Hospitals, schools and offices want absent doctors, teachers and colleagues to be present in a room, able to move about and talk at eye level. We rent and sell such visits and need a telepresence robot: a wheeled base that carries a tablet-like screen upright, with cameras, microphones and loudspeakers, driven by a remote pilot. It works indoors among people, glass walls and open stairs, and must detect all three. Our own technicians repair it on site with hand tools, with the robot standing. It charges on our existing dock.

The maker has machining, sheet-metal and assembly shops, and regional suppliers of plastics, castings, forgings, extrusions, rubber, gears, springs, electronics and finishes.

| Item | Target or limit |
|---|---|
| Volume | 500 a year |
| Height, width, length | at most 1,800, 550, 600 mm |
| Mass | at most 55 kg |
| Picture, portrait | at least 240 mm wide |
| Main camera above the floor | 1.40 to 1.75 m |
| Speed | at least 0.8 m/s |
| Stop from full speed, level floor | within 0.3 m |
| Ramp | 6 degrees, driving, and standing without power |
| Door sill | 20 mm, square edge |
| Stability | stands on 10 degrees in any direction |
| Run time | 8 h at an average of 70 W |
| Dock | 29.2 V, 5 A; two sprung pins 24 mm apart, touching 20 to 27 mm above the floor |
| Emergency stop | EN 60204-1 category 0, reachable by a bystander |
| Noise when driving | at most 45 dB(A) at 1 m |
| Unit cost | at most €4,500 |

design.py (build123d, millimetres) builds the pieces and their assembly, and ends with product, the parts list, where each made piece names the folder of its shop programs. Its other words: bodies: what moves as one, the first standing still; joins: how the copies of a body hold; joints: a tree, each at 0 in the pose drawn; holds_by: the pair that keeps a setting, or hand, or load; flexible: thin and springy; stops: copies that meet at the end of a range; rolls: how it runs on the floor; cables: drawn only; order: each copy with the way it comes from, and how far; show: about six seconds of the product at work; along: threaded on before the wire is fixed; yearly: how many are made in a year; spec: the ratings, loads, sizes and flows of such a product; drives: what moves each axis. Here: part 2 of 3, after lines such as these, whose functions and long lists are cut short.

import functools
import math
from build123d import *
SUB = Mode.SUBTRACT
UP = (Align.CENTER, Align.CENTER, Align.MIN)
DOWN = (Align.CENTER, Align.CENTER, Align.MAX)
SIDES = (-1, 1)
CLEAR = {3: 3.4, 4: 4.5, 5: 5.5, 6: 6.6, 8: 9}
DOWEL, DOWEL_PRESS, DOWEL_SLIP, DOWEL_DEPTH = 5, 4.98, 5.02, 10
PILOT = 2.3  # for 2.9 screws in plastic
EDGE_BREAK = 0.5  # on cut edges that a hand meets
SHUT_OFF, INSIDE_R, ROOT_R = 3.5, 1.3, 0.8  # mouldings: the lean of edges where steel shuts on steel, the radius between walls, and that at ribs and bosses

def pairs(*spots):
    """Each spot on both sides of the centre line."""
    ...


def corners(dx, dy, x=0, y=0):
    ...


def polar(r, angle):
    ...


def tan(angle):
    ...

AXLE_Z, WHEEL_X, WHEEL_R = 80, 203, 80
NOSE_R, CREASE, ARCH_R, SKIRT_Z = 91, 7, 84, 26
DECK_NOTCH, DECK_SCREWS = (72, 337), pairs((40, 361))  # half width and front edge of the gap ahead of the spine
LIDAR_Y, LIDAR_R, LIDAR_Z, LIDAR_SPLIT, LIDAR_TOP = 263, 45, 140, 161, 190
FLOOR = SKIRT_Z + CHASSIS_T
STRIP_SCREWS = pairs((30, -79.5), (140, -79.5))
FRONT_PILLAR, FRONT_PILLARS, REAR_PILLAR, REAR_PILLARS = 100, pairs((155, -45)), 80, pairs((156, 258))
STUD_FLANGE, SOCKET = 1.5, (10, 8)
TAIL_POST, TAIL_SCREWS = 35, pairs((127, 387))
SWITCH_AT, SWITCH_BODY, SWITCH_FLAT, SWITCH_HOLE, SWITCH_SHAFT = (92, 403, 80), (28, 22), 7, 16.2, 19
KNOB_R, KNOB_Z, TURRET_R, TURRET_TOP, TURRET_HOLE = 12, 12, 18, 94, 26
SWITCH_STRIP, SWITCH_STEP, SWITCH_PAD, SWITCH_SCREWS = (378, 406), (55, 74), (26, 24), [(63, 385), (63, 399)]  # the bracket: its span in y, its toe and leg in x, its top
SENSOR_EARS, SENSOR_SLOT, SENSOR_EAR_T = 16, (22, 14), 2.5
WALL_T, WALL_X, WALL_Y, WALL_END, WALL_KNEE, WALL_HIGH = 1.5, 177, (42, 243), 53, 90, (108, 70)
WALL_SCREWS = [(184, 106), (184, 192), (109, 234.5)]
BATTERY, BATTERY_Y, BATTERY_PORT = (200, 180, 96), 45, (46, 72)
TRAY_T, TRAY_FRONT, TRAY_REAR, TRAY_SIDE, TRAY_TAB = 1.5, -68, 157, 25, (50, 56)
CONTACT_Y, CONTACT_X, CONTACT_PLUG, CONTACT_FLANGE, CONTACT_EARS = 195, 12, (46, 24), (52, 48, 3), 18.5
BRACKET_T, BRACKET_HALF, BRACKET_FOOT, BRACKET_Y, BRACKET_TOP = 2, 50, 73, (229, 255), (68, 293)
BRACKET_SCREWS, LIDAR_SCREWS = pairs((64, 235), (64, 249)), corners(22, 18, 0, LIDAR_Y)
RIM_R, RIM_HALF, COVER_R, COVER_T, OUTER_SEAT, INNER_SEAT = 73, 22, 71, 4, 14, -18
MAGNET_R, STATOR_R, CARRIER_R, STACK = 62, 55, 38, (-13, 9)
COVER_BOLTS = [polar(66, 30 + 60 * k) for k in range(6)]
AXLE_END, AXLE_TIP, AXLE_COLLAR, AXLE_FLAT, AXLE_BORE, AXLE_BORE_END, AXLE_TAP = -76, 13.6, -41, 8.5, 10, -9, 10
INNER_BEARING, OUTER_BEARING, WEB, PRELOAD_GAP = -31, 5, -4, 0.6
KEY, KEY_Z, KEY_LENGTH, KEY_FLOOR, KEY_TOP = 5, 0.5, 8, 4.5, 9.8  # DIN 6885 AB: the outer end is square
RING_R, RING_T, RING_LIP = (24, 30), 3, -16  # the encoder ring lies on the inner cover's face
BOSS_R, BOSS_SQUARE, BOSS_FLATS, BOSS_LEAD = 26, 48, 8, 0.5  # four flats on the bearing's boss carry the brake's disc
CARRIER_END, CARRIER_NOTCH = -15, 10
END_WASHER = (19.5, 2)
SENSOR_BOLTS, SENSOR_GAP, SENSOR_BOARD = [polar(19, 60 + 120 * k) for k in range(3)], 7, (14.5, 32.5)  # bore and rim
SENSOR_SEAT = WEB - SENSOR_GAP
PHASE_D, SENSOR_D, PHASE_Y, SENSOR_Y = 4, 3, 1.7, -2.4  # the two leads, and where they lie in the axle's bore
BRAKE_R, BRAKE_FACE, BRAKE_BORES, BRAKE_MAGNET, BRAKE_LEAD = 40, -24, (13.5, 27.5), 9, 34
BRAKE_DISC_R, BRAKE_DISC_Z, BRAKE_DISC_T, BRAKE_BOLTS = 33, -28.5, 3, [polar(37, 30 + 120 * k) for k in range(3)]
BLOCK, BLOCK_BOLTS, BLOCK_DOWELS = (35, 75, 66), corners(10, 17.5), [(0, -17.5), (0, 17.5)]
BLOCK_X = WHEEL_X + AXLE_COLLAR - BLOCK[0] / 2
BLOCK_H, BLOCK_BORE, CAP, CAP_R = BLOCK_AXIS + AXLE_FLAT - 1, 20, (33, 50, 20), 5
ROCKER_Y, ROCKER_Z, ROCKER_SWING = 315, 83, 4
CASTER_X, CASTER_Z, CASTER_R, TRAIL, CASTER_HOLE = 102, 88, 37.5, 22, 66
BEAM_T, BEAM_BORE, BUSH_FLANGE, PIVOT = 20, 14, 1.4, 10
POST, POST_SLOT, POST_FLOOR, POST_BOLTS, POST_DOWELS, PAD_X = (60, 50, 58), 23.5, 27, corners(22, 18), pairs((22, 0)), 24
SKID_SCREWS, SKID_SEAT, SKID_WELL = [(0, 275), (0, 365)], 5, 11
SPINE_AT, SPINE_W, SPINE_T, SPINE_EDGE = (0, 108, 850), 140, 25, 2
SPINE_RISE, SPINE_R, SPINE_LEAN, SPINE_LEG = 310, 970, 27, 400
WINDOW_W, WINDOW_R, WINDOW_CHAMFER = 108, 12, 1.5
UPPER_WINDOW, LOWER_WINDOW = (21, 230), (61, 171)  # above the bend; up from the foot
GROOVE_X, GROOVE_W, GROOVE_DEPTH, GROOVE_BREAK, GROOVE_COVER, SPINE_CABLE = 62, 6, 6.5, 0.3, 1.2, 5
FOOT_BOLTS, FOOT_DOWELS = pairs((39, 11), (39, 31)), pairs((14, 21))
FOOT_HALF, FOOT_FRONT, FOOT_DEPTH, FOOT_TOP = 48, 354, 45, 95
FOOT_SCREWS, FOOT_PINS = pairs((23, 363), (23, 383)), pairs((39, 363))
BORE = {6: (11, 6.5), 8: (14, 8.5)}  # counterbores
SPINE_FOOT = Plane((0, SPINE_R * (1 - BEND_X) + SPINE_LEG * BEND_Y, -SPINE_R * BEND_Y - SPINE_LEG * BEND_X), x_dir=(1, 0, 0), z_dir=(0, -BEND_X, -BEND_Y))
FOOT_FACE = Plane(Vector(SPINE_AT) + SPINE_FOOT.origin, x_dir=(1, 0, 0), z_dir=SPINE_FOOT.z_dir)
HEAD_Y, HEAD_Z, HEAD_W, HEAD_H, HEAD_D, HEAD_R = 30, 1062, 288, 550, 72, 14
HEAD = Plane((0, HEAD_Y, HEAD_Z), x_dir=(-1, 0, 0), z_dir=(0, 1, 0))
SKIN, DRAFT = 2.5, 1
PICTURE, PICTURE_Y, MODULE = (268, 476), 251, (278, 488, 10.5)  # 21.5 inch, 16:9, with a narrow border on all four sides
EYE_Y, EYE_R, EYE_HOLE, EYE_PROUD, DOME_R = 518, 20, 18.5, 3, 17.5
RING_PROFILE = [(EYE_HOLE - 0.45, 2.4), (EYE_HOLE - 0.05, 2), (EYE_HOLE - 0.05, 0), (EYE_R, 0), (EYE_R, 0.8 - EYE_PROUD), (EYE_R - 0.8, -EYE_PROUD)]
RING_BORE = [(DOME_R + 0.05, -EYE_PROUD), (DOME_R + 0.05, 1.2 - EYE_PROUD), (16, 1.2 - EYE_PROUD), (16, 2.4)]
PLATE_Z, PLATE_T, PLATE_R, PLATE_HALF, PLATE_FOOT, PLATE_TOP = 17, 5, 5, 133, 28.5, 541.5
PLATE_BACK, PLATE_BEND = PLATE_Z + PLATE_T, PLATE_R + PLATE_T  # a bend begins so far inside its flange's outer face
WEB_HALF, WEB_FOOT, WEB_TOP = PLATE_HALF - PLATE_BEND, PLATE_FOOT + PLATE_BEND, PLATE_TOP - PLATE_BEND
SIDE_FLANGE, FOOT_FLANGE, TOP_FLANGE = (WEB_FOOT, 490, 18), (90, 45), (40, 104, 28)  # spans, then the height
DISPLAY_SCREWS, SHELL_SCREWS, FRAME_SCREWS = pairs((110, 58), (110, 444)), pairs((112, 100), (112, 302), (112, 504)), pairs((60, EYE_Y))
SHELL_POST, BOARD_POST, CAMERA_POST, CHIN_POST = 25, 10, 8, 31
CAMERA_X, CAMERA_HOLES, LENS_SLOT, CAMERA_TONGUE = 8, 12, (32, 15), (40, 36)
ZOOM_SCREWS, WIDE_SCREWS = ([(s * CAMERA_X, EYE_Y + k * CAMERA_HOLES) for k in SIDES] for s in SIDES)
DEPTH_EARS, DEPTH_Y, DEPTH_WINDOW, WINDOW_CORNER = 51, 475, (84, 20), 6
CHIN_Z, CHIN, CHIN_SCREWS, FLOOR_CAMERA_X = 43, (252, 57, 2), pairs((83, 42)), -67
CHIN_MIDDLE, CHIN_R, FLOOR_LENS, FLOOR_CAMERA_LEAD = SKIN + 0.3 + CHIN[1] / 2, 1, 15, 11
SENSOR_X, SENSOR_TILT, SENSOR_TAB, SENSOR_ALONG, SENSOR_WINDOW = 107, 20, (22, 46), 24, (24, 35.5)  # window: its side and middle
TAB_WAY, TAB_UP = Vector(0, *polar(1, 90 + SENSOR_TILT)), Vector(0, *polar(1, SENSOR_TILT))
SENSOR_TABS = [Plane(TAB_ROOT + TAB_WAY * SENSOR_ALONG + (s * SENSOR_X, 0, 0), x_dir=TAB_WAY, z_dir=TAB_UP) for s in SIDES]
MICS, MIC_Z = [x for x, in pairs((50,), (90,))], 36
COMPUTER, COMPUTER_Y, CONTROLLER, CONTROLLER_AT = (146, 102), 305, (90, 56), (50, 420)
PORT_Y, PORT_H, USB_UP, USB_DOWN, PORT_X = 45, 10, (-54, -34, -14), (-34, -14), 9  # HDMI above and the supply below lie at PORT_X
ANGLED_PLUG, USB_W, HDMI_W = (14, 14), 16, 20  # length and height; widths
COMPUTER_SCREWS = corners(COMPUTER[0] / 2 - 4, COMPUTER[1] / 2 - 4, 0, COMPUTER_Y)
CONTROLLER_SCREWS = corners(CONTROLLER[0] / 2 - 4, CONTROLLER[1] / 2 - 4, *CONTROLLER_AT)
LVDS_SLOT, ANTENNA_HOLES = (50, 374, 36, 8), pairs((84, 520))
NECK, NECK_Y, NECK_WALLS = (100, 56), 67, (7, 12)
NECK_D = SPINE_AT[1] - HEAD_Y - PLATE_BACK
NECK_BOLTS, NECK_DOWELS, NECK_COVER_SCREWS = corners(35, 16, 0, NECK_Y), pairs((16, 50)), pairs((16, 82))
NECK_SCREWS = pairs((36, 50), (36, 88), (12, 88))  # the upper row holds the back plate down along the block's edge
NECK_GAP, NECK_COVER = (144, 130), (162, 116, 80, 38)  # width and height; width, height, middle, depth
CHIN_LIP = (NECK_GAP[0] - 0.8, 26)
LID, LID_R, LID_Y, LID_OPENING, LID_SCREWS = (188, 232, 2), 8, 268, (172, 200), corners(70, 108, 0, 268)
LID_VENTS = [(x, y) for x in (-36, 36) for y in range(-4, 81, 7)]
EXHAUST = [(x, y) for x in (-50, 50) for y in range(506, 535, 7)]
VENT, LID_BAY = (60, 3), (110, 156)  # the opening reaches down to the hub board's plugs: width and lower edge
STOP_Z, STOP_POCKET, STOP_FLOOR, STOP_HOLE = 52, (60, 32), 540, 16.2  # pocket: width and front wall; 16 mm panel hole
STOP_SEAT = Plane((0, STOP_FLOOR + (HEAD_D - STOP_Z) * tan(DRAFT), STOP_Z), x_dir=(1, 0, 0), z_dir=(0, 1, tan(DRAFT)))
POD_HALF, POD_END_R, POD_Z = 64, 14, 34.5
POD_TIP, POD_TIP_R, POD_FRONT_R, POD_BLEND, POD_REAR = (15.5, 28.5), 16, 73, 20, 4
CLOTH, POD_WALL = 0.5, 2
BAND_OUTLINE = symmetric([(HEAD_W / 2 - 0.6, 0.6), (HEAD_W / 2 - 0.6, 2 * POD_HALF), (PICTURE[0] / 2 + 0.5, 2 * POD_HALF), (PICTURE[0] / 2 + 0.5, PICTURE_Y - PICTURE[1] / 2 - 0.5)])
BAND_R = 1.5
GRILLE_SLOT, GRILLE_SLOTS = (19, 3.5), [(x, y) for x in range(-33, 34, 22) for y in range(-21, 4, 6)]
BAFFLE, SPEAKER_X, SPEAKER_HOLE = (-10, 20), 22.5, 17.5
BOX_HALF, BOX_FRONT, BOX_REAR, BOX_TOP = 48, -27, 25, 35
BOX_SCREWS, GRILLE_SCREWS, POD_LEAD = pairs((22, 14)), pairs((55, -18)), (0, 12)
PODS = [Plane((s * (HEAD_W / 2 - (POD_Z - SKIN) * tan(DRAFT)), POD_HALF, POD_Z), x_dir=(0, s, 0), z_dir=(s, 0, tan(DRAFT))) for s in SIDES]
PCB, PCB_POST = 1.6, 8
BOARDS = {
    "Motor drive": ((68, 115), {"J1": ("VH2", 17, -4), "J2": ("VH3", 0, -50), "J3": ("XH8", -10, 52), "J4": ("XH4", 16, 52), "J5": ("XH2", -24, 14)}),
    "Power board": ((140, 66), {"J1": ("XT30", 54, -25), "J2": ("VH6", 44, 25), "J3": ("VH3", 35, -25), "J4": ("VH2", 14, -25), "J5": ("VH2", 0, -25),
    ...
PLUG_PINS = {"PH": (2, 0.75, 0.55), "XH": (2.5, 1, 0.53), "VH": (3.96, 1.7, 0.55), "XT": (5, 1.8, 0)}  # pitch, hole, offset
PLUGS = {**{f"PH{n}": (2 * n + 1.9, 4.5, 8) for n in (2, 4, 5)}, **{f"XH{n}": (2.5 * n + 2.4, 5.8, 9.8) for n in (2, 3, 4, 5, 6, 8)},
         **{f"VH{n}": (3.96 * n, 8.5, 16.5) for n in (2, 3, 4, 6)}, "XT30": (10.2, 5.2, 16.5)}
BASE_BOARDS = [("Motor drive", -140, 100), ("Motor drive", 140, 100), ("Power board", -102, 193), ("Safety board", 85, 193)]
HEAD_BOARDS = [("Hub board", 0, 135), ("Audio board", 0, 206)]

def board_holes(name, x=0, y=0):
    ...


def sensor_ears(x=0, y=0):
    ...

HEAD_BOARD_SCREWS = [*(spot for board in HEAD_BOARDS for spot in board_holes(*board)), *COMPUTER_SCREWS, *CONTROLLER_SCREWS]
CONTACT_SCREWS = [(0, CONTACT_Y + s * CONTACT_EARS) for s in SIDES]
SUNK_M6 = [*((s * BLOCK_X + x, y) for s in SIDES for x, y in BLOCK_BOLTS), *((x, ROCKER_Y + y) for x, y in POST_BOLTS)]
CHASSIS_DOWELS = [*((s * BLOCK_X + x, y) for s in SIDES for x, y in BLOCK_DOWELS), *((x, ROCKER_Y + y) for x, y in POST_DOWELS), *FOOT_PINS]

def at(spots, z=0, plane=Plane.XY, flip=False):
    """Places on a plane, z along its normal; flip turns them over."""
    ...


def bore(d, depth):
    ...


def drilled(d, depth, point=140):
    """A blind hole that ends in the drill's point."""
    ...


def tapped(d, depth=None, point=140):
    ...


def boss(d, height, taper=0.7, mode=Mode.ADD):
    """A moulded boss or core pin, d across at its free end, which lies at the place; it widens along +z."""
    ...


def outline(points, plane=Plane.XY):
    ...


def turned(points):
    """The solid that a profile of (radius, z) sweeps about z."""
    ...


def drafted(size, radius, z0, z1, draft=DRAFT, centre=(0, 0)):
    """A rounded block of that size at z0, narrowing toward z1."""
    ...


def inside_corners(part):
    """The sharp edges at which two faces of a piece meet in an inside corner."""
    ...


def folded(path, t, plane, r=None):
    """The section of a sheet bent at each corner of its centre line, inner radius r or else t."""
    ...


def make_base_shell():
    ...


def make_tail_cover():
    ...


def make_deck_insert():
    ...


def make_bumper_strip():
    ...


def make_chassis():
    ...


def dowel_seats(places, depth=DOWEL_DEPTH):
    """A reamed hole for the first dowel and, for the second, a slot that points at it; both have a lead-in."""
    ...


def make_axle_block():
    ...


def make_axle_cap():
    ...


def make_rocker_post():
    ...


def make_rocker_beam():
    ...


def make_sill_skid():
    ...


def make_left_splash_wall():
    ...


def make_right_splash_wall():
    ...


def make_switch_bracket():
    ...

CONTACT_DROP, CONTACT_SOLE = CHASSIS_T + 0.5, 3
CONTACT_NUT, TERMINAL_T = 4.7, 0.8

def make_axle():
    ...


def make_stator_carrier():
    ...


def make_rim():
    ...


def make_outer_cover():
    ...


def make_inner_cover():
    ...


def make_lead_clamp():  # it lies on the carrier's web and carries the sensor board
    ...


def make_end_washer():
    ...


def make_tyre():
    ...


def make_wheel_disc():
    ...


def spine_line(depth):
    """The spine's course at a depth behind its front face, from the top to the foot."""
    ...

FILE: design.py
def on_spine(spots):
    """Spots of the head's frame, on the spine's front face."""
    return [(x, y + HEAD_Z - SPINE_AT[2]) for x, y in spots]


@functools.cache
def make_spine():
    top = Plane.XY.offset(SPINE_RISE)
    with BuildPart() as spine:
        with BuildSketch(top):
            with Locations((0, SPINE_T / 2)):
                RectangleRounded(SPINE_W, SPINE_T, SPINE_EDGE)
        sweep(path=spine_line(SPINE_T / 2))
        for x in (-GROOVE_X, GROOVE_X):  # cable grooves
            with BuildSketch(top):
                with Locations((x, SPINE_T)):
                    SlotOverall(2 * GROOVE_DEPTH, GROOVE_W, rotation=90)
                    RegularPolygon(GROOVE_W / 2 + GROOVE_BREAK, 4)
            sweep(path=spine_line(SPINE_T / 2), mode=SUB)
        for face, (low, high) in ((Plane.XZ, UPPER_WINDOW), (SPINE_FOOT, LOWER_WINDOW)):
            for steps in (((0, WINDOW_CHAMFER), (-WINDOW_CHAMFER, 0)), ((0, 0), (-SPINE_T, 0)), ((EDGE_BREAK - SPINE_T, 0), (-SPINE_T, EDGE_BREAK))):
                for z, grow in steps:
                    with BuildSketch(face.offset(z)):
                        with Locations((0, (low + high) / 2)):
                            RectangleRounded(WINDOW_W + 2 * grow, high - low + 2 * grow, WINDOW_R + grow)
                loft(mode=SUB)
        for d, spots, face in ((6, on_spine(NECK_BOLTS), Plane.XZ), (8, FOOT_BOLTS, SPINE_FOOT)):
            with Locations(at(spots, -SPINE_T, face, flip=True)):
                bore(CLEAR[d], SPINE_T)
                bore(*BORE[d])
        with Locations(at(on_spine(NECK_COVER_SCREWS), -SPINE_T, Plane.XZ, flip=True)):
            tapped(4, point=118)
        with Locations(at(on_spine(NECK_DOWELS), 0, Plane.XZ), at(FOOT_DOWELS, 0, SPINE_FOOT)):
            drilled(DOWEL_PRESS, DOWEL_DEPTH, 118)
    return spine.part


# ======== Head

def head_outline(inset, z, foot_r):
    with BuildSketch(Plane.XY.offset(z)) as face:
        with Locations((0, HEAD_H / 2)):
            Rectangle(HEAD_W - 2 * inset, HEAD_H - 2 * inset)
        fillet(face.vertices().group_by(Axis.Y)[-1], HEAD_R - inset)
        fillet(face.vertices().group_by(Axis.Y)[0], foot_r)
    return face.sketch


@functools.cache
def head_body(inset=0):
    """The rear shell's skin, or the surface that lies inset under it."""
    with BuildPart() as body:
        loft([head_outline(inset + (z - SKIN) * tan(DRAFT), z, 6 - inset) for z in (SKIN - inset, HEAD_D - inset)])
        fillet(body.edges().group_by(Axis.Z)[-1], 4 - inset)
        add(drafted((LID[0] + 0.6 + 2 * inset, LID[1] + 0.6 + 2 * inset), LID_R + 0.3 + inset, HEAD_D + 1, HEAD_D - LID[2] - inset, centre=(0, LID_Y)), mode=SUB)
        side, front = STOP_POCKET
        pocket = drafted((side + 2 * inset, side + 2 * inset), 4 + inset, HEAD_D, front - inset, centre=(0, STOP_FLOOR + side / 2))
        add(pocket.fillet(INSIDE_R + inset, pocket.edges().group_by(Axis.Z)[0]), mode=SUB)
    return body.part


def make_front_frame():
    with BuildPart() as lip:
        loft([head_outline(SKIN + 0.2, SKIN, 3.3), head_outline(SKIN + 0.4, SKIN + 5, 3.1)])
        loft([head_outline(SKIN + 1.9, SKIN, 1.6), head_outline(SKIN + 1.8, SKIN + 5, 1.7)], mode=SUB)
    with BuildPart() as frame:
        loft([head_outline(0.6, 0, 1.4), head_outline(0.05, 0.6, 2), head_outline(0, SKIN, 2)], ruled=True)
        add(drafted((PICTURE[0] + 0.8, PICTURE[1] + 0.8), 1, 0, SKIN, centre=(0, PICTURE_Y)), mode=SUB)
        with Locations((0, EYE_Y, SKIN)):
            bore(2 * EYE_HOLE, SKIN)
        add(lip.part)  # locates the rear shell
        with Locations(at(FRAME_SCREWS, PLATE_Z, flip=True)):
            boss(5.6, PLATE_Z - SKIN)
        with Locations(at(FRAME_SCREWS, PLATE_Z)):
            Cone(PILOT / 2 - 0.13, PILOT / 2 + 0.03, PLATE_Z - SKIN, align=DOWN, mode=SUB)
    return frame.part


def side_holes():
    """The holes in the head's sides and top: place and diameter."""
    pods = [(place, d) for pod in PODS for spots, d in ((BOX_SCREWS + GRILLE_SCREWS, 3.2), ([POD_LEAD], 8)) for place in at(spots, 0, pod)]
    ports = [(Plane((x, HEAD_H - (MIC_Z - SKIN) * tan(DRAFT), MIC_Z), x_dir=(1, 0, 0), z_dir=STOP_SEAT.z_dir).location, 2) for x in MICS]
    return [*pods, *ports, (STOP_SEAT.location, STOP_HOLE)]


def notch(half, high, y=0):
    """A gap in a moulded wall that stands at y; it widens toward the rim."""
    return drafted((2 * half, 14), 1, high, -1, -SHUT_OFF, (0, y))


def chin_notch():
    return notch(CHIN[0] / 2 + 0.3, SKIN + CHIN[1] + 0.7)


def neck_gap():
    """Open toward the foot, so that the shell draws off past the spine."""
    return drafted((NECK_GAP[0], NECK_GAP[1] + 10), 7, HEAD_D + 1, 0, -SHUT_OFF, (0, NECK_GAP[1] / 2 - 5))


@functools.cache
def make_rear_shell(drill=True):
    seat, ledge = PLATE_Z + SHELL_POST, HEAD_D - LID[2]
    with BuildPart() as shell:
        add(head_body())
        add(head_body(SKIN), mode=SUB)
        # The back and the underside
        fillet(inside_corners(shell.part).filter_by_position(Axis.Z, 0, HEAD_D - SKIN + 0.1), INSIDE_R)
        with Locations(at(LID_SCREWS, ledge - 9)):
            boss(5.6, 8)
        with Locations(at(SHELL_SCREWS, seat)):
            boss(12.6, HEAD_D - 1 - seat, 1)
        for x, y in SHELL_SCREWS[1::3]:
            add(drafted((1.5, SHELL_SCREWS[2][1] - SHELL_SCREWS[0][1]), 0.5, HEAD_D - 1, HEAD_D - 9, centre=(x, y)))  # ribs
        fillet(inside_corners(shell.part).filter_by_position(Axis.Z, 0, HEAD_D - SKIN + 0.1), ROOT_R)
        with Locations(at(SHELL_SCREWS, seat + SKIN)):
            boss(8.4, 40, 1, SUB)
            bore(CLEAR[4], SKIN)
        with Locations(at(LID_SCREWS, ledge)):
            bore(PILOT, 9)
        with BuildSketch(Plane.XY.offset(HEAD_D)):
            with Locations((0, LID_Y)):
                RectangleRounded(*LID_OPENING, 6)
            with Locations((0, LID_BAY[1])):
                RectangleRounded(LID_BAY[0], 30, 6, align=(Align.CENTER, Align.MIN))
            with Locations((0, DEPTH_Y)):
                RectangleRounded(*DEPTH_WINDOW, WINDOW_CORNER)
            with Locations(EXHAUST):
                SlotOverall(*VENT)
        extrude(amount=-LID[2] - SKIN - 0.1, mode=SUB)
        add([chin_notch(), neck_gap()], mode=SUB)
        if drill:
            for place, d in side_holes():
                with Locations(place):
                    Hole(d / 2, SKIN + 0.5)
    return shell.part


def plate_holes():
    """Round holes of the back plate's web, by diameter; 4.2 and 7.1 take self-clinching standoffs."""
    return {4.2: [*HEAD_BOARD_SCREWS, *ZOOM_SCREWS, *WIDE_SCREWS, *pairs((DEPTH_EARS, DEPTH_Y))], 7.1: SHELL_SCREWS, CLEAR[3]: FRAME_SCREWS, CLEAR[4]: DISPLAY_SCREWS, CLEAR[5]: NECK_SCREWS, 8: ANTENNA_HOLES}


FLOOR_CAMERA_SCREWS = [(FLOOR_CAMERA_X, CHIN_Z + s * CAMERA_HOLES) for s in SIDES]
FOOT_FLANGE_HOLES = {4.2: [*pairs((DEPTH_EARS, CHIN_Z)), *FLOOR_CAMERA_SCREWS, *CHIN_SCREWS], FLOOR_CAMERA_LEAD: [(FLOOR_CAMERA_X, CHIN_Z)]}
MIC_HOLE = 6


def plate_web():
    """The flat middle of the back plate, up to where its bends begin."""
    with BuildSketch() as web:
        with Locations((0, (WEB_FOOT + WEB_TOP) / 2)):
            Rectangle(2 * WEB_HALF, WEB_TOP - WEB_FOOT)
        fillet(web.vertices().group_by(Axis.Y)[-1], 6)
        gap = SENSOR_X - SENSOR_TAB[0] / 2 - FOOT_FLANGE[0]
        with Locations(pairs((FOOT_FLANGE[0] + gap / 2, WEB_FOOT))):
            Circle(gap / 2, mode=SUB)  # round reliefs between the foot flange and the tabs
        with Locations((0, EYE_Y)):
            RectangleRounded(*CAMERA_TONGUE, 3)
            RectangleRounded(*LENS_SLOT, 1, mode=SUB)
        for d, spots in plate_holes().items():
            with Locations(spots):
                Circle(d / 2, mode=SUB)
        with Locations(LVDS_SLOT[:2]):
            SlotOverall(*LVDS_SLOT[2:], mode=SUB)
    return web.sketch


def sensor_cutout(ears):
    """A floor sensor's slot, between the holes of two clinch nuts."""
    with BuildSketch() as cutout:
        RectangleRounded(*SENSOR_SLOT, 3)
        with Locations(ears):
            Circle(2.1)
    return cutout.sketch


def make_back_plate():
    t, r = PLATE_T, PLATE_R
    with BuildPart() as plate:
        extrude(plate_web(), t)
        y0, y1, high = SIDE_FLANGE
        for s in SIDES:
            x = s * (PLATE_HALF - t / 2)
            extrude(folded([(x - s * 2 * t, t / 2), (x, t / 2), (x, high)], t, Plane.XZ.offset(-(y0 + y1) / 2), r), (y1 - y0) / 2, both=True)
            x0, x1, tall = TOP_FLANGE
            y = PLATE_TOP - t / 2
            extrude(folded([(y - 2 * t, t / 2), (y, t / 2), (y, tall)], t, Plane.YZ.offset(s * (x0 + x1) / 2), r), (x1 - x0) / 2, both=True)
        y = PLATE_FOOT + t / 2
        extrude(folded([(y + 2 * t, t / 2), (y, t / 2), (y, FOOT_FLANGE[1])], t, Plane.YZ, r), FOOT_FLANGE[0], both=True)
        for d, spots in FOOT_FLANGE_HOLES.items():
            with Locations(at([(x, z - PLATE_Z) for x, z in spots], -PLATE_FOOT, Plane.XZ)):
                bore(d, t)
        reach = (r + t / 2) * tan(45 - SENSOR_TILT / 2)
        knee = Vector(0, WEB_FOOT - reach, t / 2)
        tip = knee + TAB_WAY * (reach + SENSOR_TAB[1])
        for tab in SENSOR_TABS:
            extrude(folded([(knee.Y + 2 * t, knee.Z), (knee.Y, knee.Z), (tip.Y, tip.Z)], t, Plane.YZ.offset(tab.origin.X), r), SENSOR_TAB[0] / 2, both=True)
            with BuildSketch(Plane(tab.origin - Vector(0, 0, PLATE_Z), x_dir=TAB_WAY, z_dir=TAB_UP)):
                add(sensor_cutout(sensor_ears()))
            extrude(amount=-t, mode=SUB)
        with Locations(at([(x, MIC_Z - PLATE_Z) for x in MICS], t - PLATE_TOP, Plane.XZ)):
            bore(MIC_HOLE, t)
    return plate.part


def neck_section():
    with BuildSketch() as section:
        RectangleRounded(NECK[0], NECK_D, 3)
        RectangleRounded(NECK[0] - 2 * NECK_WALLS[0], NECK_D - 2 * NECK_WALLS[1], 3, mode=SUB)
    return section.sketch


def make_neck_block():  # a length of extrusion
    with BuildPart() as block:
        extrude(neck_section(), NECK[1] / 2, both=True)
        screws, bolts = ([(x, NECK_Y - y) for x, y in spots] for spots in (NECK_SCREWS, NECK_BOLTS))
        with Locations(at(screws, NECK_D / 2, Plane.XZ)):
            bore(5, NECK_WALLS[1])
        with Locations(at(bolts, -NECK_D / 2, Plane.XZ, flip=True)):
            bore(6, NECK_WALLS[1])
        dowel_seats(at([(x, NECK_Y - y) for x, y in NECK_DOWELS], -NECK_D / 2, Plane.XZ, flip=True), NECK_WALLS[1])
    return block.part


def neck_cover_body(inset=0):
    w, h, _, depth = NECK_COVER
    with BuildPart() as body:
        add(drafted((w - 2 * inset, h - 2 * inset), 10 - inset, -inset, depth - inset, 2))
        fillet(body.edges().group_by(Axis.Z)[-1], 6 - inset)
    return body.part


SPINE_BACK = SPINE_AT[1] + SPINE_T - HEAD_Y


def spine_notch():
    return notch(SPINE_W / 2 + 0.5, SPINE_BACK - HEAD_D + 0.4, -NECK_COVER[1] / 2)


def make_neck_cover():
    seat, spots = SPINE_BACK - HEAD_D, [(x, y - NECK_COVER[2]) for x, y in NECK_COVER_SCREWS]
    with BuildPart() as cover:
        add(neck_cover_body())
        add(neck_cover_body(SKIN), mode=SUB)
        with Locations(at(spots, seat)):
            boss(12.6, NECK_COVER[3] - 1 - seat, 1)
        fillet(inside_corners(cover.part), ROOT_R)
        with Locations(at(spots, seat + SKIN)):
            boss(8.4, 10, 1, SUB)
            bore(CLEAR[4], SKIN)
        add(spine_notch(), mode=SUB)
    return cover.part


def make_service_lid():
    with BuildPart() as lid:
        with BuildSketch():
            RectangleRounded(*LID[:2], LID_R)
            with Locations(LID_VENTS):
                SlotOverall(*VENT, mode=SUB)
            with Locations([(x, y - LID_Y) for x, y in LID_SCREWS]):
                Circle(CLEAR[3] / 2, mode=SUB)
        extrude(amount=LID[2])
    return lid.part


def chin_web():
    """The flat of the chin plate, up to where its bend begins."""
    with BuildSketch() as web:
        with Locations((0, CHIN_MIDDLE)):
            Trapezoid(CHIN[0] + 2 * CHIN[1] * tan(SHUT_OFF), CHIN[1], 90 - SHUT_OFF)  # its ends follow the rear shell's notch
            fillet(web.vertices(), CHIN_R)
            Rectangle(CHIN_LIP[0], HEAD_D - 2 * CHIN[2] - CHIN_MIDDLE, align=(Align.CENTER, Align.MIN))
        with Locations((0, CHIN_Z)):
            RectangleRounded(*DEPTH_WINDOW, WINDOW_CORNER, mode=SUB)
        with Locations((FLOOR_CAMERA_X, CHIN_Z)):
            Circle(FLOOR_LENS / 2, mode=SUB)
        with Locations(pairs((SENSOR_X, SENSOR_WINDOW[1]))):
            RectangleRounded(SENSOR_WINDOW[0], SENSOR_WINDOW[0], 3, mode=SUB)
        with Locations(CHIN_SCREWS):
            Circle(CLEAR[3] / 2, mode=SUB)
    return web.sketch


def make_chin_plate():  # its lip closes the rear shell's gap below the neck cover
    t = CHIN[2]
    with BuildPart() as plate:
        extrude(chin_web(), t)
        y = HEAD_D - t / 2
        extrude(folded([(y - 2 * t, t / 2), (y, t / 2), (y, t - CHIN_LIP[1])], t, Plane.YZ), CHIN_LIP[0] / 2, both=True)
    return plate.part


def make_camera_ring():
    with BuildPart() as ring:
        add(turned([*RING_PROFILE, *RING_BORE]))
    return ring.part


# ======== Speaker pods

@functools.cache
def pod_body(inset=0):
    """The pod's skin, or the surface that lies inset under it; it runs on 7 into the head."""
    def on(centre, r, angle):
        z, y = polar(r - inset, angle)
        return centre[0] + y, centre[1] + z

    z, y = polar(POD_FRONT_R - POD_TIP_R, -POD_BLEND)
    middle = (POD_TIP[0] - y, POD_TIP[1] - z)
    with BuildPart() as body:
        with BuildSketch(Plane.YZ):
            with BuildLine():
                front = [on(middle, POD_FRONT_R, a) for a in (-76, -48, -POD_BLEND)]
                tip = [on(POD_TIP, POD_TIP_R, a) for a in (-POD_BLEND, 30, 90 - POD_REAR)]
                ThreePointArc(*front)
                ThreePointArc(*tip)
                Polyline(tip[2], (tip[2][0] + (tip[2][1] - front[0][1]) * tan(POD_REAR), front[0][1]), front[0])
            make_face()
        extrude(amount=POD_HALF + 5, both=True)
        for s in SIDES:
            split(bisect_by=Plane((s * (POD_HALF - inset), 0, 0), z_dir=(-s, 0, -tan(DRAFT))))
        fillet([e for e in body.edges() if abs(e.center().X) > 50 and e.center().Z > 0], POD_END_R - inset)
    return body.part


def pod_skin(outer, inner):
    with BuildPart() as skin:
        add(pod_body(outer))
        Box(200, 200, 20, align=DOWN, mode=SUB)
        add(pod_body(inner), mode=SUB)
    return skin.part


def make_pod_cloth():
    return pod_skin(0, CLOTH)


def band_flat():
    with BuildSketch() as flat:
        add(outline(BAND_OUTLINE))
        fillet(flat.vertices(), BAND_R)
    return flat.sketch


def make_bezel_cloth():
    with BuildPart() as band:
        extrude(band_flat(), CLOTH, dir=(0, 0, 1))
    return band.part


def make_pod_grille():  # under the cloth
    with BuildPart() as bosses:
        with Locations(at(GRILLE_SCREWS)):
            boss(5.6, 30)
        add(pod_body(CLOTH + POD_WALL / 2), mode=Mode.INTERSECT)
    with BuildPart() as grille:
        add(pod_skin(CLOTH, CLOTH + POD_WALL))
        with BuildSketch():
            with Locations(GRILLE_SLOTS):
                SlotOverall(*GRILLE_SLOT)
        extrude(amount=50, mode=SUB)
        add(bosses.part)
        with Locations(at(GRILLE_SCREWS, flip=True)):
            Cone(PILOT / 2 - 0.11, PILOT / 2 + 0.03, 17, align=DOWN, mode=SUB)
    return grille.part


def box_body(inset=0):
    """The speaker box, with its baffle at 45 degrees."""
    rise = BAFFLE[1] - BAFFLE[0] - inset * math.sqrt(2)
    front, top = BOX_FRONT + inset, BOX_TOP - inset
    with BuildPart() as body:
        extrude(outline([(front - 0.2, -1 - inset), (front, front + rise), (top - rise, top), (BOX_REAR - 1.5 - inset, top), (BOX_REAR - inset, -1 - inset)], Plane.YZ), BOX_HALF + 5, both=True)
        for s in SIDES:
            split(bisect_by=Plane((s * (BOX_HALF - inset), 0, 0), z_dir=(-s, 0, -tan(1.5))))
        fillet([e for e in body.edges() if e.center().Z > -0.9 - inset], 1.5 * POD_WALL - inset)
    return body.part


def make_speaker_box():
    with BuildPart() as box:
        add(box_body())
        add(box_body(POD_WALL), mode=SUB)
        split(bisect_by=Plane.XY)
        with BuildSketch(Plane.XY.offset(1)):
            with Locations(pairs((SPEAKER_X, BAFFLE[0]))):
                Ellipse(SPEAKER_HOLE, SPEAKER_HOLE / math.sqrt(2))
        extrude(amount=BOX_TOP, mode=SUB)
        with Locations(at(BOX_SCREWS)):
            boss(5.6, BOX_TOP - 1, 0.6)
        fillet(inside_corners(box.part), ROOT_R)
        with Locations(at(BOX_SCREWS, flip=True)):
            Cone(PILOT / 2 - 0.2, PILOT / 2 + 0.05, 22, align=DOWN, mode=SUB)
    return box.part


# ======== Circuit boards

def board_flat(name):
    with BuildSketch() as flat:
        RectangleRounded(*BOARDS[name][0], 3)
        with Locations(board_holes(name)):
            Circle(1.6, mode=SUB)
    return flat.sketch


def bare_board(name):
    with BuildPart() as board:
        extrude(board_flat(name), PCB)
        for kind, x, y in BOARDS[name][1].values():
            pitch, d, off = PLUG_PINS[kind[:2]]
            with Locations((x, y + off, PCB)):
                with GridLocations(pitch, 0, 2 if kind == "XT30" else int(kind[2]), 1):
                    bore(d, PCB)
    return board.part


def make_motor_drive():
    return bare_board("Motor drive")


def make_power_board():
    return bare_board("Power board")


def make_safety_board():
    return bare_board("Safety board")


def make_hub_board():
    return bare_board("Hub board")


def make_audio_board():
    return bare_board("Audio board")


def sensor_board_flat():
    inner, outer = SENSOR_BOARD
    with BuildSketch() as flat:
        Circle(outer)
        Circle(inner, mode=SUB)
        with Locations([(x, -y) for x, y in SENSOR_BOLTS]):
            Circle(1.6, mode=SUB)
    return flat.sketch


def make_wheel_sensor_board():
    with BuildPart() as board:
        extrude(sensor_board_flat(), PCB)
    return board.part

# ======== Bought parts: their outsides only

def screw(kind, d, length):
    """A standard screw: the face that bears on the work lies at z = 0, the shank points to -z."""
    across, high = {"cap": ({4: 7, 5: 8.5, 6: 10, 8: 13}.get(d), d), "button": ({3: 5.7, 4: 7.6, 5: 9.5, 6: 10.5}.get(d), 0.55 * d), "sunk": (2.24 * d, 0), "tapping": (5.5, 2.4)}[kind]
    r, tip = across / 2, [(0, -length), (0.38 * d, -length), (d / 2, 0.1 * d - length)]
    head = {"cap": [(d / 2, 0), (r, 0), (r, 0.9 * high), (r - 0.1 * high, high)], "sunk": [(d / 2, d / 2 - r), (r, 0)],
            "button": [(d / 2, 0), (r, 0), (r, 0.15 * high), (0.8 * r, 0.65 * high), (0.45 * r, high)], "tapping": [(d / 2, 0), (r, 0), (r, 1.2), (1.8, high)]}[kind]
    with BuildPart() as piece:
        add(turned([*tip, *head, (0, high)]))
        with BuildSketch(Plane.XY.offset(high)):
            if kind == "tapping":
                Rectangle(3, 0.7)
                Rectangle(0.7, 3)
            else:
                RegularPolygon({"cap": 0.4, "button": 0.31, "sunk": 0.31}[kind] * d, 6, major_radius=False)
        extrude(amount=-0.4 * d, mode=SUB)
    return piece.part


def ring(bore_d, outside, high, z=0):
    return turned([(bore_d / 2, z), (outside / 2, z), (outside / 2, z + high), (bore_d / 2, z + high)])


def nut(d, flats, high):
    with BuildPart() as piece:
        with BuildSketch():
            RegularPolygon(flats / 2, 6, major_radius=False)
            Circle(d / 2, mode=SUB)
        extrude(amount=high)
    return piece.part


def standoff(d, length):
    """A hexagon standoff with a stud below and a tapped hole above."""
    with BuildPart() as piece:
        with BuildSketch():
            RegularPolygon({3: 2.75, 4: 3.5}[d], 6, major_radius=False)
        extrude(amount=length)
        Cylinder(d / 2, 2 * d - 1, align=DOWN)
        with Locations((0, 0, length)):
            bore(d, min(3 * d, length - 2))
    return piece.part


def blocks(*boxes, holes=()):
    """A unit made of boxes (x, y, z of the underside, length, width, height), less holes (x, y, z of the mouth, diameter, depth)."""
    with BuildPart() as unit:
        for x, y, z, *size in boxes:
            with Locations((x, y, z)):
                Box(*size, align=UP)
        for x, y, z, d, depth in holes:
            with Locations((x, y, z)):
                bore(d, depth)
    return unit.part


TEETH, MAGNETS, YOKE_R, LEAD_BLOCK = 24, 28, 43, 33
# Three Hall latches lie in the mouths of slots four apart (120 electrical degrees) and read the rotor's own magnets, so no ring needs clocking
HALL_SLOTS, HALL = (97.5 - 4 * 360 / TEETH, 3, 3 * 4 * 360 / TEETH), (2, 4, 3)  # first angle, count, span; a latch's size


def make_stator_core():
    with BuildPart() as core:
        with BuildSketch(Plane.XY.offset(STACK[0])):
            Circle(STATOR_R)
            Circle(STATOR_R - 1.5, mode=SUB)
            with PolarLocations(STATOR_R, TEETH, 180 / TEETH):
                Rectangle(6, 2, mode=SUB)
            with PolarLocations(48, TEETH):
                Rectangle(12, 5)
            Circle(YOKE_R)
            Circle(CARRIER_R, mode=SUB)
        extrude(amount=STACK[1] - STACK[0])
        with Locations((0, 0, STACK[0])):
            with PolarLocations(STATOR_R - 1, HALL_SLOTS[1], HALL_SLOTS[0], HALL_SLOTS[2]):
                Box(HALL[0] + 1, HALL[1] + 0.2, HALL[2] + 0.2, align=UP, mode=SUB)
    return core.part


def make_stator_winding():
    stack = STACK[1] - STACK[0]
    with BuildPart() as winding:
        with Locations((0, 0, sum(STACK) / 2)):
            with PolarLocations(48.2, TEETH):
                Box(9.4, 10.4, stack + 7)
                Box(9.4, 5, stack, mode=SUB)
        with Locations((0, 0, STACK[0])):
            with PolarLocations(STATOR_R - 1.4, HALL_SLOTS[1], HALL_SLOTS[0], HALL_SLOTS[2]):
                Box(*HALL, align=UP)
        add(ring(85, 90, 2, STACK[0] - 3.2))
        with Locations((0, LEAD_BLOCK, STACK[0] - 3.2)):  # the lead block lies in the carrier's notch and keys the stator
            Box(CARRIER_NOTCH - 0.6, 11, 3, align=(Align.CENTER, Align.MIN, Align.MIN))
            Box(CARRIER_NOTCH - 0.6, 4.5, 11, align=(Align.CENTER, Align.MIN, Align.MIN))
    return winding.part


def make_magnet_ring():
    with BuildPart() as rotor:
        with BuildSketch(Plane.XY.offset(STACK[0])):
            Circle(MAGNET_R - 0.02)
            Circle(MAGNET_R - 3.5, mode=SUB)
            with PolarLocations(STATOR_R + 2.6, MAGNETS):
                Rectangle(4, 10.5)
        extrude(amount=STACK[1] - STACK[0])
    return rotor.part


def make_key():
    with BuildPart() as key:
        with BuildSketch():
            SlotOverall(KEY_LENGTH, KEY, rotation=90)
            Rectangle(KEY, KEY_LENGTH / 2, align=(Align.CENTER, Align.MAX))
        extrude(amount=KEY)
    return key.part


def make_brake_body():
    """Magnet, springs, armature and end plate."""
    (bore_r, boss_r), seat, gap = BRAKE_BORES, AXLE_COLLAR + BRAKE_MAGNET, 0.1
    with BuildPart() as brake:
        add(turned([(bore_r, AXLE_COLLAR), (BRAKE_R, AXLE_COLLAR), (BRAKE_R, BRAKE_FACE), (boss_r, BRAKE_FACE), (boss_r, seat), (bore_r, seat)]))
        add(ring(2 * boss_r - 1, 2 * BRAKE_DISC_R + 1, BRAKE_DISC_T + 2 * gap, BRAKE_DISC_Z - gap), mode=SUB)
        with Locations(at(BRAKE_BOLTS, BRAKE_FACE)):
            bore(7.6, BRAKE_FACE - seat)
            bore(CLEAR[3], BRAKE_FACE - AXLE_COLLAR)
    return brake.part


def make_brake_disc():
    with BuildPart() as disc:
        with BuildSketch(Plane.XY.offset(BRAKE_DISC_Z)):
            Rectangle(BOSS_SQUARE + 0.1, BOSS_SQUARE + 0.1)
            Circle(BOSS_R + 0.1, mode=Mode.INTERSECT)
        hub = extrude(amount=BRAKE_DISC_T, mode=Mode.PRIVATE)
        with Locations((0, 0, BRAKE_DISC_Z)):
            Cylinder(BRAKE_DISC_R, BRAKE_DISC_T, align=UP)
        add(hub, mode=SUB)
    return disc.part


def make_axle_grommet():
    """Squeezed in the axle's bore, it grips each lead in a hole of its own."""
    with BuildPart() as plug:
        add(turned([(0, -2), (7, -2), (7, 0), (AXLE_BORE / 2 + 0.2, 0), (AXLE_BORE / 2 + 0.2, 8), (0, 8)]))
        for y, d in ((PHASE_Y, PHASE_D), (SENSOR_Y, SENSOR_D)):
            with Locations((0, y)):
                Hole(d / 2)
    return plug.part


def make_caster_stem():
    with BuildPart() as stem:
        add(turned([(0, 10), (4.4, 10), (5, 9.4), (5, -3), (17, -3), (17, -6), (5, -6), (5, -9.6), (8, -9.6), (8, -11), (0, -11)]))
        with BuildSketch():
            RegularPolygon(8.5, 6, major_radius=False)
        extrude(amount=-3)
    return stem.part


CASTER_AXLE = (TRAIL, CASTER_R - CASTER_Z)


def make_caster_fork():
    y, z = CASTER_AXLE
    with BuildPart() as fork:
        with BuildSketch(Plane.YZ):
            add(outline([(-15, -6.05), (y - 9, z - 6), (y + 9, z - 6), (y + 4, -25), (17, -6.05)]))
        extrude(amount=14.5, both=True)
        with Locations((0, 0, -9.5)):
            Box(23, 100, 100, align=DOWN, mode=SUB)
            Cylinder(19, 3.45, align=UP)
            Hole(5.04, 4)
        with Locations((0, y, z)):
            Cylinder(4, 32, rotation=(0, 90, 0))
    return fork.part


def make_caster_wheel():
    with BuildPart() as wheel:
        Cylinder(CASTER_R, 22)
        fillet(wheel.edges().filter_by(GeomType.CIRCLE), 6)
        Hole(4.04)
        for z in (-11, 8):
            add(ring(20, 54, 3, z), mode=SUB)
    return wheel.part


def make_groove_cover():
    depth = SPINE_T - GROOVE_COVER / 2
    with BuildPart() as cover:
        with BuildSketch(Plane.XY.offset(SPINE_RISE)):
            with Locations((0, depth)):
                Rectangle(GROOVE_W + 0.2, GROOVE_COVER)  # its sprung legs are left out
        sweep(path=spine_line(depth))
    return cover.part


def make_battery():
    with BuildPart() as battery:
        Box(*BATTERY, align=UP)
        fillet(battery.edges(), 4)
        with Locations(pairs((BATTERY_PORT[0], BATTERY[1] / 2, BATTERY_PORT[1]))):
            Box(16, 6, 8)  # the XT60 outlet and the CAN port, with their plugs
    return battery.part


def make_lidar_base():
    with BuildPart() as base:
        Cylinder(LIDAR_R - 0.3, LIDAR_SPLIT - LIDAR_Z, align=UP)
        Cylinder(15, 40, align=UP)
        with Locations(at([(x, y - LIDAR_Y) for x, y in LIDAR_SCREWS], flip=True)):
            bore(3, 8)
    return base.part


def make_lidar_rotor():
    with BuildPart() as rotor:
        with Locations((0, 0, LIDAR_SPLIT - LIDAR_Z + 0.2)):
            Cylinder(LIDAR_R, LIDAR_TOP - LIDAR_SPLIT - 0.2, align=UP)
        fillet(rotor.edges().sort_by(Axis.Z)[-1], 4)
        Cylinder(15.04, 40.1, align=UP, mode=SUB)
    return rotor.part


def make_main_switch():
    (d, long), t = SWITCH_BODY, BRACKET_T
    with BuildPart() as switch:
        add(turned([(0, -t - long), (d / 2, -t - long), (d / 2, -t), (8, -t), (8, 5), (3, 5), (3, SWITCH_SHAFT), (0, SWITCH_SHAFT)]))
        with Locations((SWITCH_FLAT, 0, -t), (2, 0, KNOB_Z)):  # flats on its bush and its shaft
            Box(2, 16, 8, align=(Align.MIN, Align.CENTER, Align.MIN), mode=SUB)
    return switch.part


def make_switch_knob():
    with BuildPart() as knob:
        add(turned([(0, KNOB_Z), (KNOB_R, KNOB_Z), (KNOB_R, KNOB_Z + 2), (KNOB_R - 1, KNOB_Z + 3), (0, KNOB_Z + 3)]))
        add(drafted((10, 22), 3, KNOB_Z + 2, KNOB_Z + 12, 4))
        with BuildSketch(Plane.XY.offset(KNOB_Z)):  # 0.08 tight on the 6 mm D shaft
            Circle(2.96)
            split(bisect_by=Plane.YZ.offset(1.96), keep=Keep.BOTTOM)
        extrude(amount=SWITCH_SHAFT - KNOB_Z, mode=SUB)
    return knob.part


def make_floor_sensor():
    t = SENSOR_EAR_T
    return blocks((0, 0, 0, 22, 20, 13), (0, 0, 0, 40, 9, t), (0, 0, -7, 18, 11, 7), holes=[(x, y, t, CLEAR[3], t) for x, y in sensor_ears()])


def make_ball_stud():
    top = STUD_FLANGE
    with BuildPart() as stud:
        add(turned([(0, -7), (1.6, -7), (2, -6.6), (2, 0), (7, 0), (7, top), (2.3, top), (2.3, top + 5), (0, top + 5)]))
        with Locations((0, 0, top + 5)):
            Sphere(3)
    return stud.part


def make_stud_socket():
    """Its ribs are squeezed in the shell's boss, and its throat closes under the ball."""
    r, long = SOCKET[0] / 2, SOCKET[1]
    return turned([(3, 0), (r + 0.1, 0), (r + 0.1, long - 1), (r - 0.5, long), (3, long), (3, 4.2), (2.3, 3), (2.3, 1.5)])


def make_ring_terminal():
    with BuildPart() as lug:
        add(blocks((5.5, 0, 0, 9, 4, TERMINAL_T)))
        Cylinder(4.8, TERMINAL_T, align=UP)
        Hole(2.65)
        with Locations((8.6, 0)):
            Cylinder(1.9, 12, align=UP)
    return lug.part


def make_display():
    with BuildPart() as display:
        add(blocks((0, PICTURE_Y, 0.3, *PICTURE, SKIN), (0, PICTURE_Y, SKIN, *MODULE), (*LVDS_SLOT[:2], SKIN + MODULE[2], 32, 6, 3)))
        with Locations(at(DISPLAY_SCREWS, PLATE_Z)):
            Cylinder(6, 5, align=DOWN)
            bore(4, 8)
    return display.part


def make_camera_dome():
    z = RING_BORE[1][1]
    with BuildPart() as dome:
        with BuildSketch(Plane.XZ):
            with BuildLine():
                Polyline((DOME_R - 1, z), (DOME_R, z), (DOME_R, -EYE_PROUD))
                RadiusArc((DOME_R, -EYE_PROUD), (0, -EYE_PROUD - 4), 40.3)
                Line((0, -EYE_PROUD - 4), (0, z - 4))
                RadiusArc((0, z - 4), (DOME_R - 1, z), -36)
            make_face()
        revolve(axis=Axis.Z)
    return dome.part


def make_camera():
    with BuildPart() as camera:
        add(blocks((0, 0, 0, 15, 31, PCB), (0, 0, -5, 14, 14, 5), (0, 0, PCB, 8, 6, 3), holes=[(0, s * CAMERA_HOLES, PCB, 3.2, PCB) for s in SIDES]))
        add(turned([(0, -5), (6, -5), (6, -18), (7, -18), (7, -25), (4, -25.7), (0, -26)]))  # M12 x 0.5 lens
    return camera.part


def make_depth_camera():
    with BuildPart() as camera:
        with BuildSketch():
            RectangleRounded(90, 25, 8)
        extrude(amount=25)
        add(blocks((0, 0, 0, 112, 12, 2.5), holes=[(s * DEPTH_EARS, 0, 2.5, CLEAR[3], 2.5) for s in SIDES]))
        with Locations(at([(x, 0) for x in (-29, -12, 14, 29)], 25)):
            bore(9, 1)
    return camera.part


RADIOS = [(24, 22, 30), (0, 22, 30), (-27, 30, 42)]  # M.2 cards on the computer: y, width, length
RADIO_X, RADIO_Z, COOLER = 26, PCB + 3, (-20, 76, 70, 20)
COOLER_SCREWS = corners(34, 31, COOLER[0])


def angled_port(x, y, wide, way):
    """An upright socket and its plug, whose lead leaves along y."""
    long, high = ANGLED_PLUG
    return [(x, y, PCB, wide - 2, 7, PORT_H), (x, y + way * (long / 2 - 4.5), PCB + PORT_H, wide, long, high)]


def make_computer():
    # Its USB sockets stand 20 apart, each with its right-angle plug pushed home
    ports = [*(box for x in USB_UP for box in angled_port(x, PORT_Y, USB_W, 1)), *angled_port(PORT_X, PORT_Y, HDMI_W, 1),
             *(box for x in USB_DOWN for box in angled_port(x, -PORT_Y, USB_W, -1)), (PORT_X, -PORT_Y, PCB, 10, 10, PORT_H), (COOLER[0], 0, PCB, 30, 30, 2)]
    sockets = [box for y, w, long in RADIOS for box in ((RADIO_X - 2, y, PCB, 4, w, 4.5), (RADIO_X + long - 3, y, PCB, 5, 5, 3))]
    holes = [*((x, y - COMPUTER_Y, PCB, 3.2, PCB) for x, y in COMPUTER_SCREWS), *((RADIO_X + long - 3, y, RADIO_Z, 3, RADIO_Z) for y, _, long in RADIOS)]
    nuts = [(*spot, -2, 6, 6, 2) for spot in COOLER_SCREWS]
    return blocks((0, 0, 0, *COMPUTER, PCB), *ports, *sockets, *nuts, holes=[*holes, *((*spot, PCB, 3, PCB + 2) for spot in COOLER_SCREWS)])


def make_cooler():
    x, w, h, high = COOLER
    with BuildPart() as cooler:
        add(blocks((x, 0, PCB + 2, w, h, 3), *((x + 6 * k, 0, PCB + 2, 1.5, h, high) for k in range(-4, 5)), *((*spot, PCB, 6, 6, 2) for spot in COOLER_SCREWS),
                   holes=[(*spot, PCB + 5, CLEAR[3], 5) for spot in COOLER_SCREWS]))
        with BuildSketch(Plane((x, 0, PCB + 2 + high))):
            RectangleRounded(56, 56, 5)
            Circle(26, mode=SUB)
            Circle(12)
            with PolarLocations(19, 7):
                Rectangle(19, 4, rotation=25)
        extrude(amount=10)
    return cooler.part


def radio_card(w, long):
    return blocks((long / 2, 0, 0, long, w, 0.8), (long / 2 - 3, 0, 0.8, long - 14, w - 4, 1.6), holes=[(long - 3, 0, 0.8, 3.2, 0.8)])


def make_display_controller():
    holes = [(x - CONTROLLER_AT[0], y - CONTROLLER_AT[1], PCB, 3.2, PCB) for x, y in CONTROLLER_SCREWS]
    return blocks((0, 0, 0, *CONTROLLER, PCB), (0, -22, PCB, 72, 10, 8.4), *angled_port(0, -22, HDMI_W, -1), (0, 6, PCB, 20, 20, 2), holes=holes)


def make_speaker():
    return turned([(0, -11), (9, -11), (9, -7), (16, 0), (20, 0), (20, 2.5), (17.5, 2.5), (6, -1.5), (0, 0.5)])


def make_microphone():
    """The boot's lip is squeezed by a fifth against the shell, round the port."""
    stem = MIC_HOLE / 2 + 0.15
    return turned([(0, -PLATE_T - 0.5), (stem, -PLATE_T - 0.5), (stem, 0), (5, 0), (5, 4), (3, 6.1), (1.5, 6.1), (1.5, 3), (0, 3)])


def grommet(wall):
    return turned([(2.5, -1.5), (5.5, -1.5), (5.5, 0), (4.1, 0), (4.1, wall), (5.5, wall), (5.5, wall + 1.5), (2.5, wall + 1.5)])


CLIP_RISE = 2.9  # of a cable's middle over the face that its clip sticks to


def make_cable_clip():
    return blocks((0, 0, 0, 12, 14, 1.2), (0, -4.6, 0, 8, 1.2, 5.8), (0, -0.6, 4.6, 8, 9.2, 1.2), (0, 3.6, 3.6, 8, 0.8, 1.2))


def make_stop_button():
    return turned([(0, -28), (7.5, -28), (7.5, -10), (8, -10), (8, 0), (11, 0), (11, 5), (7, 5), (7, 9), (15, 9), (15, 14), (12, 17), (0, 18)])


# ======== Places

FLAT = Plane.XY.offset(FLOOR)
MOTORS = [Plane((s * WHEEL_X, 0, AXLE_Z), x_dir=(0, s, 0), z_dir=(s, 0, 0)) for s in SIDES]  # the robot's right, then its left
CASTERS = [Location((s * CASTER_X, ROCKER_Y, CASTER_Z)) for s in SIDES]
PIVOT_FACE = Plane((0, ROCKER_Y, ROCKER_Z), x_dir=(1, 0, 0), z_dir=(0, -1, 0))
SPINE = Location(SPINE_AT)
SPINE_TOP = Plane(SPINE_AT, x_dir=(1, 0, 0), z_dir=(0, -1, 0))
FLANGE_FACE = Plane(HEAD.origin, x_dir=HEAD.x_dir, z_dir=(0, 0, -1))  # looks down: x as in the head, y toward the rear
BOARD_Z = PLATE_Z + BOARD_POST
BOARD_PLACES = [*((name, Location((x, y, FLOOR + PCB_POST))) for name, x, y in BASE_BOARDS), *((name, HEAD.location * Location((x, y, BOARD_Z))) for name, x, y in HEAD_BOARDS)]
ON_COMPUTER = HEAD.location * Location((0, COMPUTER_Y, BOARD_Z))
BAFFLES = [pod.location * Location((s * SPEAKER_X, *BAFFLE), (45, 0, 0)) for pod in PODS for s in SIDES]
CONTACT_Z, BATTERY_Z = FLOOR - CONTACT_DROP, FLOOR + TRAY_T
CONTACTS = pairs((CONTACT_X, CONTACT_Y))
SIDE_LANE, TAIL_LANE, MIC_LANE = 116, 410, 100.4
CLIPS = [*(Plane((BATTERY[0] / 2, BATTERY_Y + y, SIDE_LANE), x_dir=(0, 1, 0), z_dir=(1, 0, 0)).location for y in (-65, 0, 65)), *at(pairs((35, TAIL_LANE - 1.2)), FLOOR),
         *(HEAD.location * Location((s * MIC_LANE, y, PLATE_BACK), (0, 0, 90 * s)) for s in SIDES for y in (285, 370, 462))]


def in_head(spots, z=0, flip=False):
    return at(spots, z, HEAD, flip)


def in_pods(spots=((0, 0),), z=0, flip=False):
    return [HEAD.location * place for pod in PODS for place in at(spots, z, pod, flip)]


def on_tabs(spots=((0, 0),), z=0, flip=False):
    return [HEAD.location * place for tab in SENSOR_TABS for place in at(spots, z, tab, flip)]


def in_motors(z=0, spots=((0, 0),), flip=False):
    return [place for motor in MOTORS for place in at(spots, z, motor, flip)]


def on_blocks(spots):
    return [(s * BLOCK_X + x, y) for s in SIDES for x, y in spots]


def plugs(kind, boards=range(len(BOARD_PLACES))):
    return [BOARD_PLACES[k][1] * Location((x, y, PCB)) for k in boards for what, x, y in BOARDS[BOARD_PLACES[k][0]][1].values() if what == kind]


def make_plug(kind):
    # A keyed header with its plug pushed home, as one piece
    w, d, high = PLUGS[kind]
    return blocks((0, 0, 0, w, d, 0.6 * high), (0, 0, 0, w - 1.2, d - 1.4, high), (0, 0.4 - d / 2, 0.6 * high, 3, 0.8, 2))


def copies(places, piece):
    return [place * piece for place in places]


if __name__ == "__main__":
    m3x6, m3x8, m4x10, tapping, dowel = screw("button", 3, 6), screw("button", 3, 8), screw("button", 4, 10), screw("tapping", 2.9, 9.5), turned([(0, 0), (2, 0), (2.5, 0.5), (2.5, 15.5), (2, 16), (0, 16)])
    m3x10, m3x14, m5x12, camera, depth_camera = screw("button", 3, 10), screw("button", 3, 14), screw("button", 5, 12), make_camera(), make_depth_camera()
    assembly = Compound(children=[
        Location((0, 0, SKIRT_Z)) * make_chassis(),  # Chassis-1
        Location() * make_base_shell(),  # Base shell-1
        Location() * make_tail_cover(),  # Tail cover-1
        Location() * make_deck_insert(),  # Deck insert-1
        Location() * make_bumper_strip(),  # Bumper strip-1
        *copies(at(STRIP_SCREWS, 3, FLAT) + at(BRACKET_SCREWS, BRACKET_T, FLAT) + at(CONTACT_SCREWS, CONTACT_FLANGE[2], FLAT) + at(TAIL_SCREWS, TAIL_POST + SKIN, FLAT)
                + at(DECK_SCREWS, FOOT_TOP + SKIN) + at(REAR_PILLARS, REAR_PILLAR + SKIN, FLAT) + at(pairs(*WALL_SCREWS), WALL_T, FLAT) + at(SWITCH_SCREWS, BRACKET_T, FLAT),
                screw("button", 4, 10)),  # Base screw
        *copies(at(FRONT_PILLARS, 0, FLAT), standoff(4, FRONT_PILLAR)),  # Front pillar
        *copies(at(FRONT_PILLARS, FRONT_PILLAR, FLAT), make_ball_stud()),  # Ball stud
        *copies(at(FRONT_PILLARS, FRONT_PILLAR + STUD_FLANGE, FLAT), make_stud_socket()),  # Stud socket
        *copies(at(REAR_PILLARS, 0, FLAT), standoff(4, REAR_PILLAR)),  # Rear pillar
        *copies(at(TAIL_SCREWS, 0, FLAT), standoff(4, TAIL_POST)),  # Tail post
        Location((0, 0, SKIRT_Z)) * make_sill_skid(),  # Sill skid-1
        *copies(at(SKID_SCREWS, SKIRT_Z - SKID_SEAT, flip=True), m5x12),  # Skid screw
        FLAT.location * make_switch_bracket(),  # Switch bracket-1
        Location(SWITCH_AT) * make_main_switch(),  # Main switch-1
        Location(SWITCH_AT) * nut(16, 19, 4),  # Switch nut-1
        Location(SWITCH_AT) * make_switch_knob(),  # Switch knob-1
        FLAT.location * make_right_splash_wall(),  # Right splash wall-1
        FLAT.location * make_left_splash_wall(),  # Left splash wall-1
        *copies(at(CHASSIS_DOWELS, -8, FLAT) + at(FOOT_DOWELS, -8, FOOT_FACE) + at(on_spine(NECK_DOWELS), -8, SPINE_TOP), dowel),  # Dowel
        *copies(at(SUNK_M6, SKIRT_Z, flip=True), screw("sunk", 6, 25)),  # Block screw
        *copies(at(FOOT_SCREWS, SKIRT_Z, flip=True), screw("sunk", 8, 25)),  # Foot screw
        *copies([Location((s * BLOCK_X, 0, FLOOR), (0, 0, 90 - 90 * s)) for s in SIDES], make_axle_block()),  # Axle block
        *copies(at(on_blocks([(0, 0)]), AXLE_Z + AXLE_FLAT), make_axle_cap()),  # Axle cap
        *copies(at(on_blocks(BLOCK_BOLTS), AXLE_Z + AXLE_FLAT + CAP[2]), screw("cap", 6, 35)),  # Cap screw
        *copies(in_motors(), make_brake_body()),  # Brake body
        *copies(in_motors(), make_brake_disc()),  # Brake disc
        *copies(in_motors(AXLE_COLLAR + BRAKE_MAGNET, BRAKE_BOLTS), m3x14),  # Brake screw
        *copies(in_motors(), make_axle()),  # Axle
        *copies([motor.location * Location((0, KEY_FLOOR, KEY_Z), (-90, 0, 0)) for motor in MOTORS], make_key()),  # Key
        *copies(in_motors(AXLE_END), make_axle_grommet()),  # Grommet
        *copies(in_motors(), make_stator_carrier()),  # Stator carrier
        *copies(in_motors(), make_stator_core()),  # Stator core
        *copies(in_motors(), make_stator_winding()),  # Stator winding
        *copies(in_motors(), make_lead_clamp()),  # Lead clamp
        *copies(in_motors(SENSOR_SEAT, flip=True), make_wheel_sensor_board()),  # Wheel sensor board
        *copies(in_motors(SENSOR_SEAT - PCB, SENSOR_BOLTS, flip=True), m3x14),  # Sensor board screw
        *copies(in_motors(INNER_BEARING - PRELOAD_GAP), ring(20.3, 26, PRELOAD_GAP + 0.2)),  # Wave washer
        *copies(in_motors(INNER_BEARING), ring(20, 27, 12)),  # Large bearing inner ring
        *copies(in_motors(INNER_BEARING), ring(27.6, 42, 12)),  # Large bearing outer ring
        *copies(in_motors(OUTER_BEARING), ring(15, 20.4, 9)),  # Small bearing inner ring
        *copies(in_motors(OUTER_BEARING), ring(21, 32, 9)),  # Small bearing outer ring
        *copies(in_motors(OUTER_SEAT), make_end_washer()),  # End washer
        *copies(in_motors(OUTER_SEAT + END_WASHER[1]), screw("button", 6, 10)),  # End screw
        *copies(in_motors(), make_rim()),  # Rim
        *copies(in_motors(), make_magnet_ring()),  # Magnet ring
        *copies(in_motors(), make_inner_cover()),  # Inner cover
        *copies(in_motors(), make_outer_cover()),  # Outer cover
        *copies(in_motors(INNER_SEAT), ring(2 * RING_R[0], 2 * RING_R[1], RING_T)),  # Encoder ring
        *copies(in_motors(-RIM_HALF, COVER_BOLTS, flip=True) + in_motors(OUTER_SEAT + COVER_T, COVER_BOLTS), m3x10),  # Cover screw
        *copies(in_motors(), make_tyre()),  # Tyre
        *copies(in_motors(), make_wheel_disc()),  # Wheel disc
        Location((0, ROCKER_Y, FLOOR)) * make_rocker_post(),  # Rocker post-1
        PIVOT_FACE.offset(-BEAM_T / 2).location * make_rocker_beam(),  # Rocker beam-1
        *copies([place for s in SIDES for place in at([(0, 0)], s * BEAM_T / 2, PIVOT_FACE, flip=s < 0)], turned([(5.03, -9), (7.025, -9), (7.025, 0), (10, 0), (10, BUSH_FLANGE), (5.03, BUSH_FLANGE)])),  # Rocker bush
        PIVOT_FACE.offset(POST[1] / 2).location * turned([(0, -63), (4, -63), (4, -50), (4.99, -50), (4.99, 0), (8, 0), (8, 7), (2.7, 7), (2.7, 3), (0, 3)]),  # Pivot screw-1
        *copies(at([(0, 0)], -POST[1] / 2, PIVOT_FACE, flip=True), ring(8.4, 16, 1.6)),  # Pivot washer
        *copies(at([(0, 0)], -POST[1] / 2 - 1.6, PIVOT_FACE, flip=True), nut(8, 13, 9.2)),  # Pivot nut
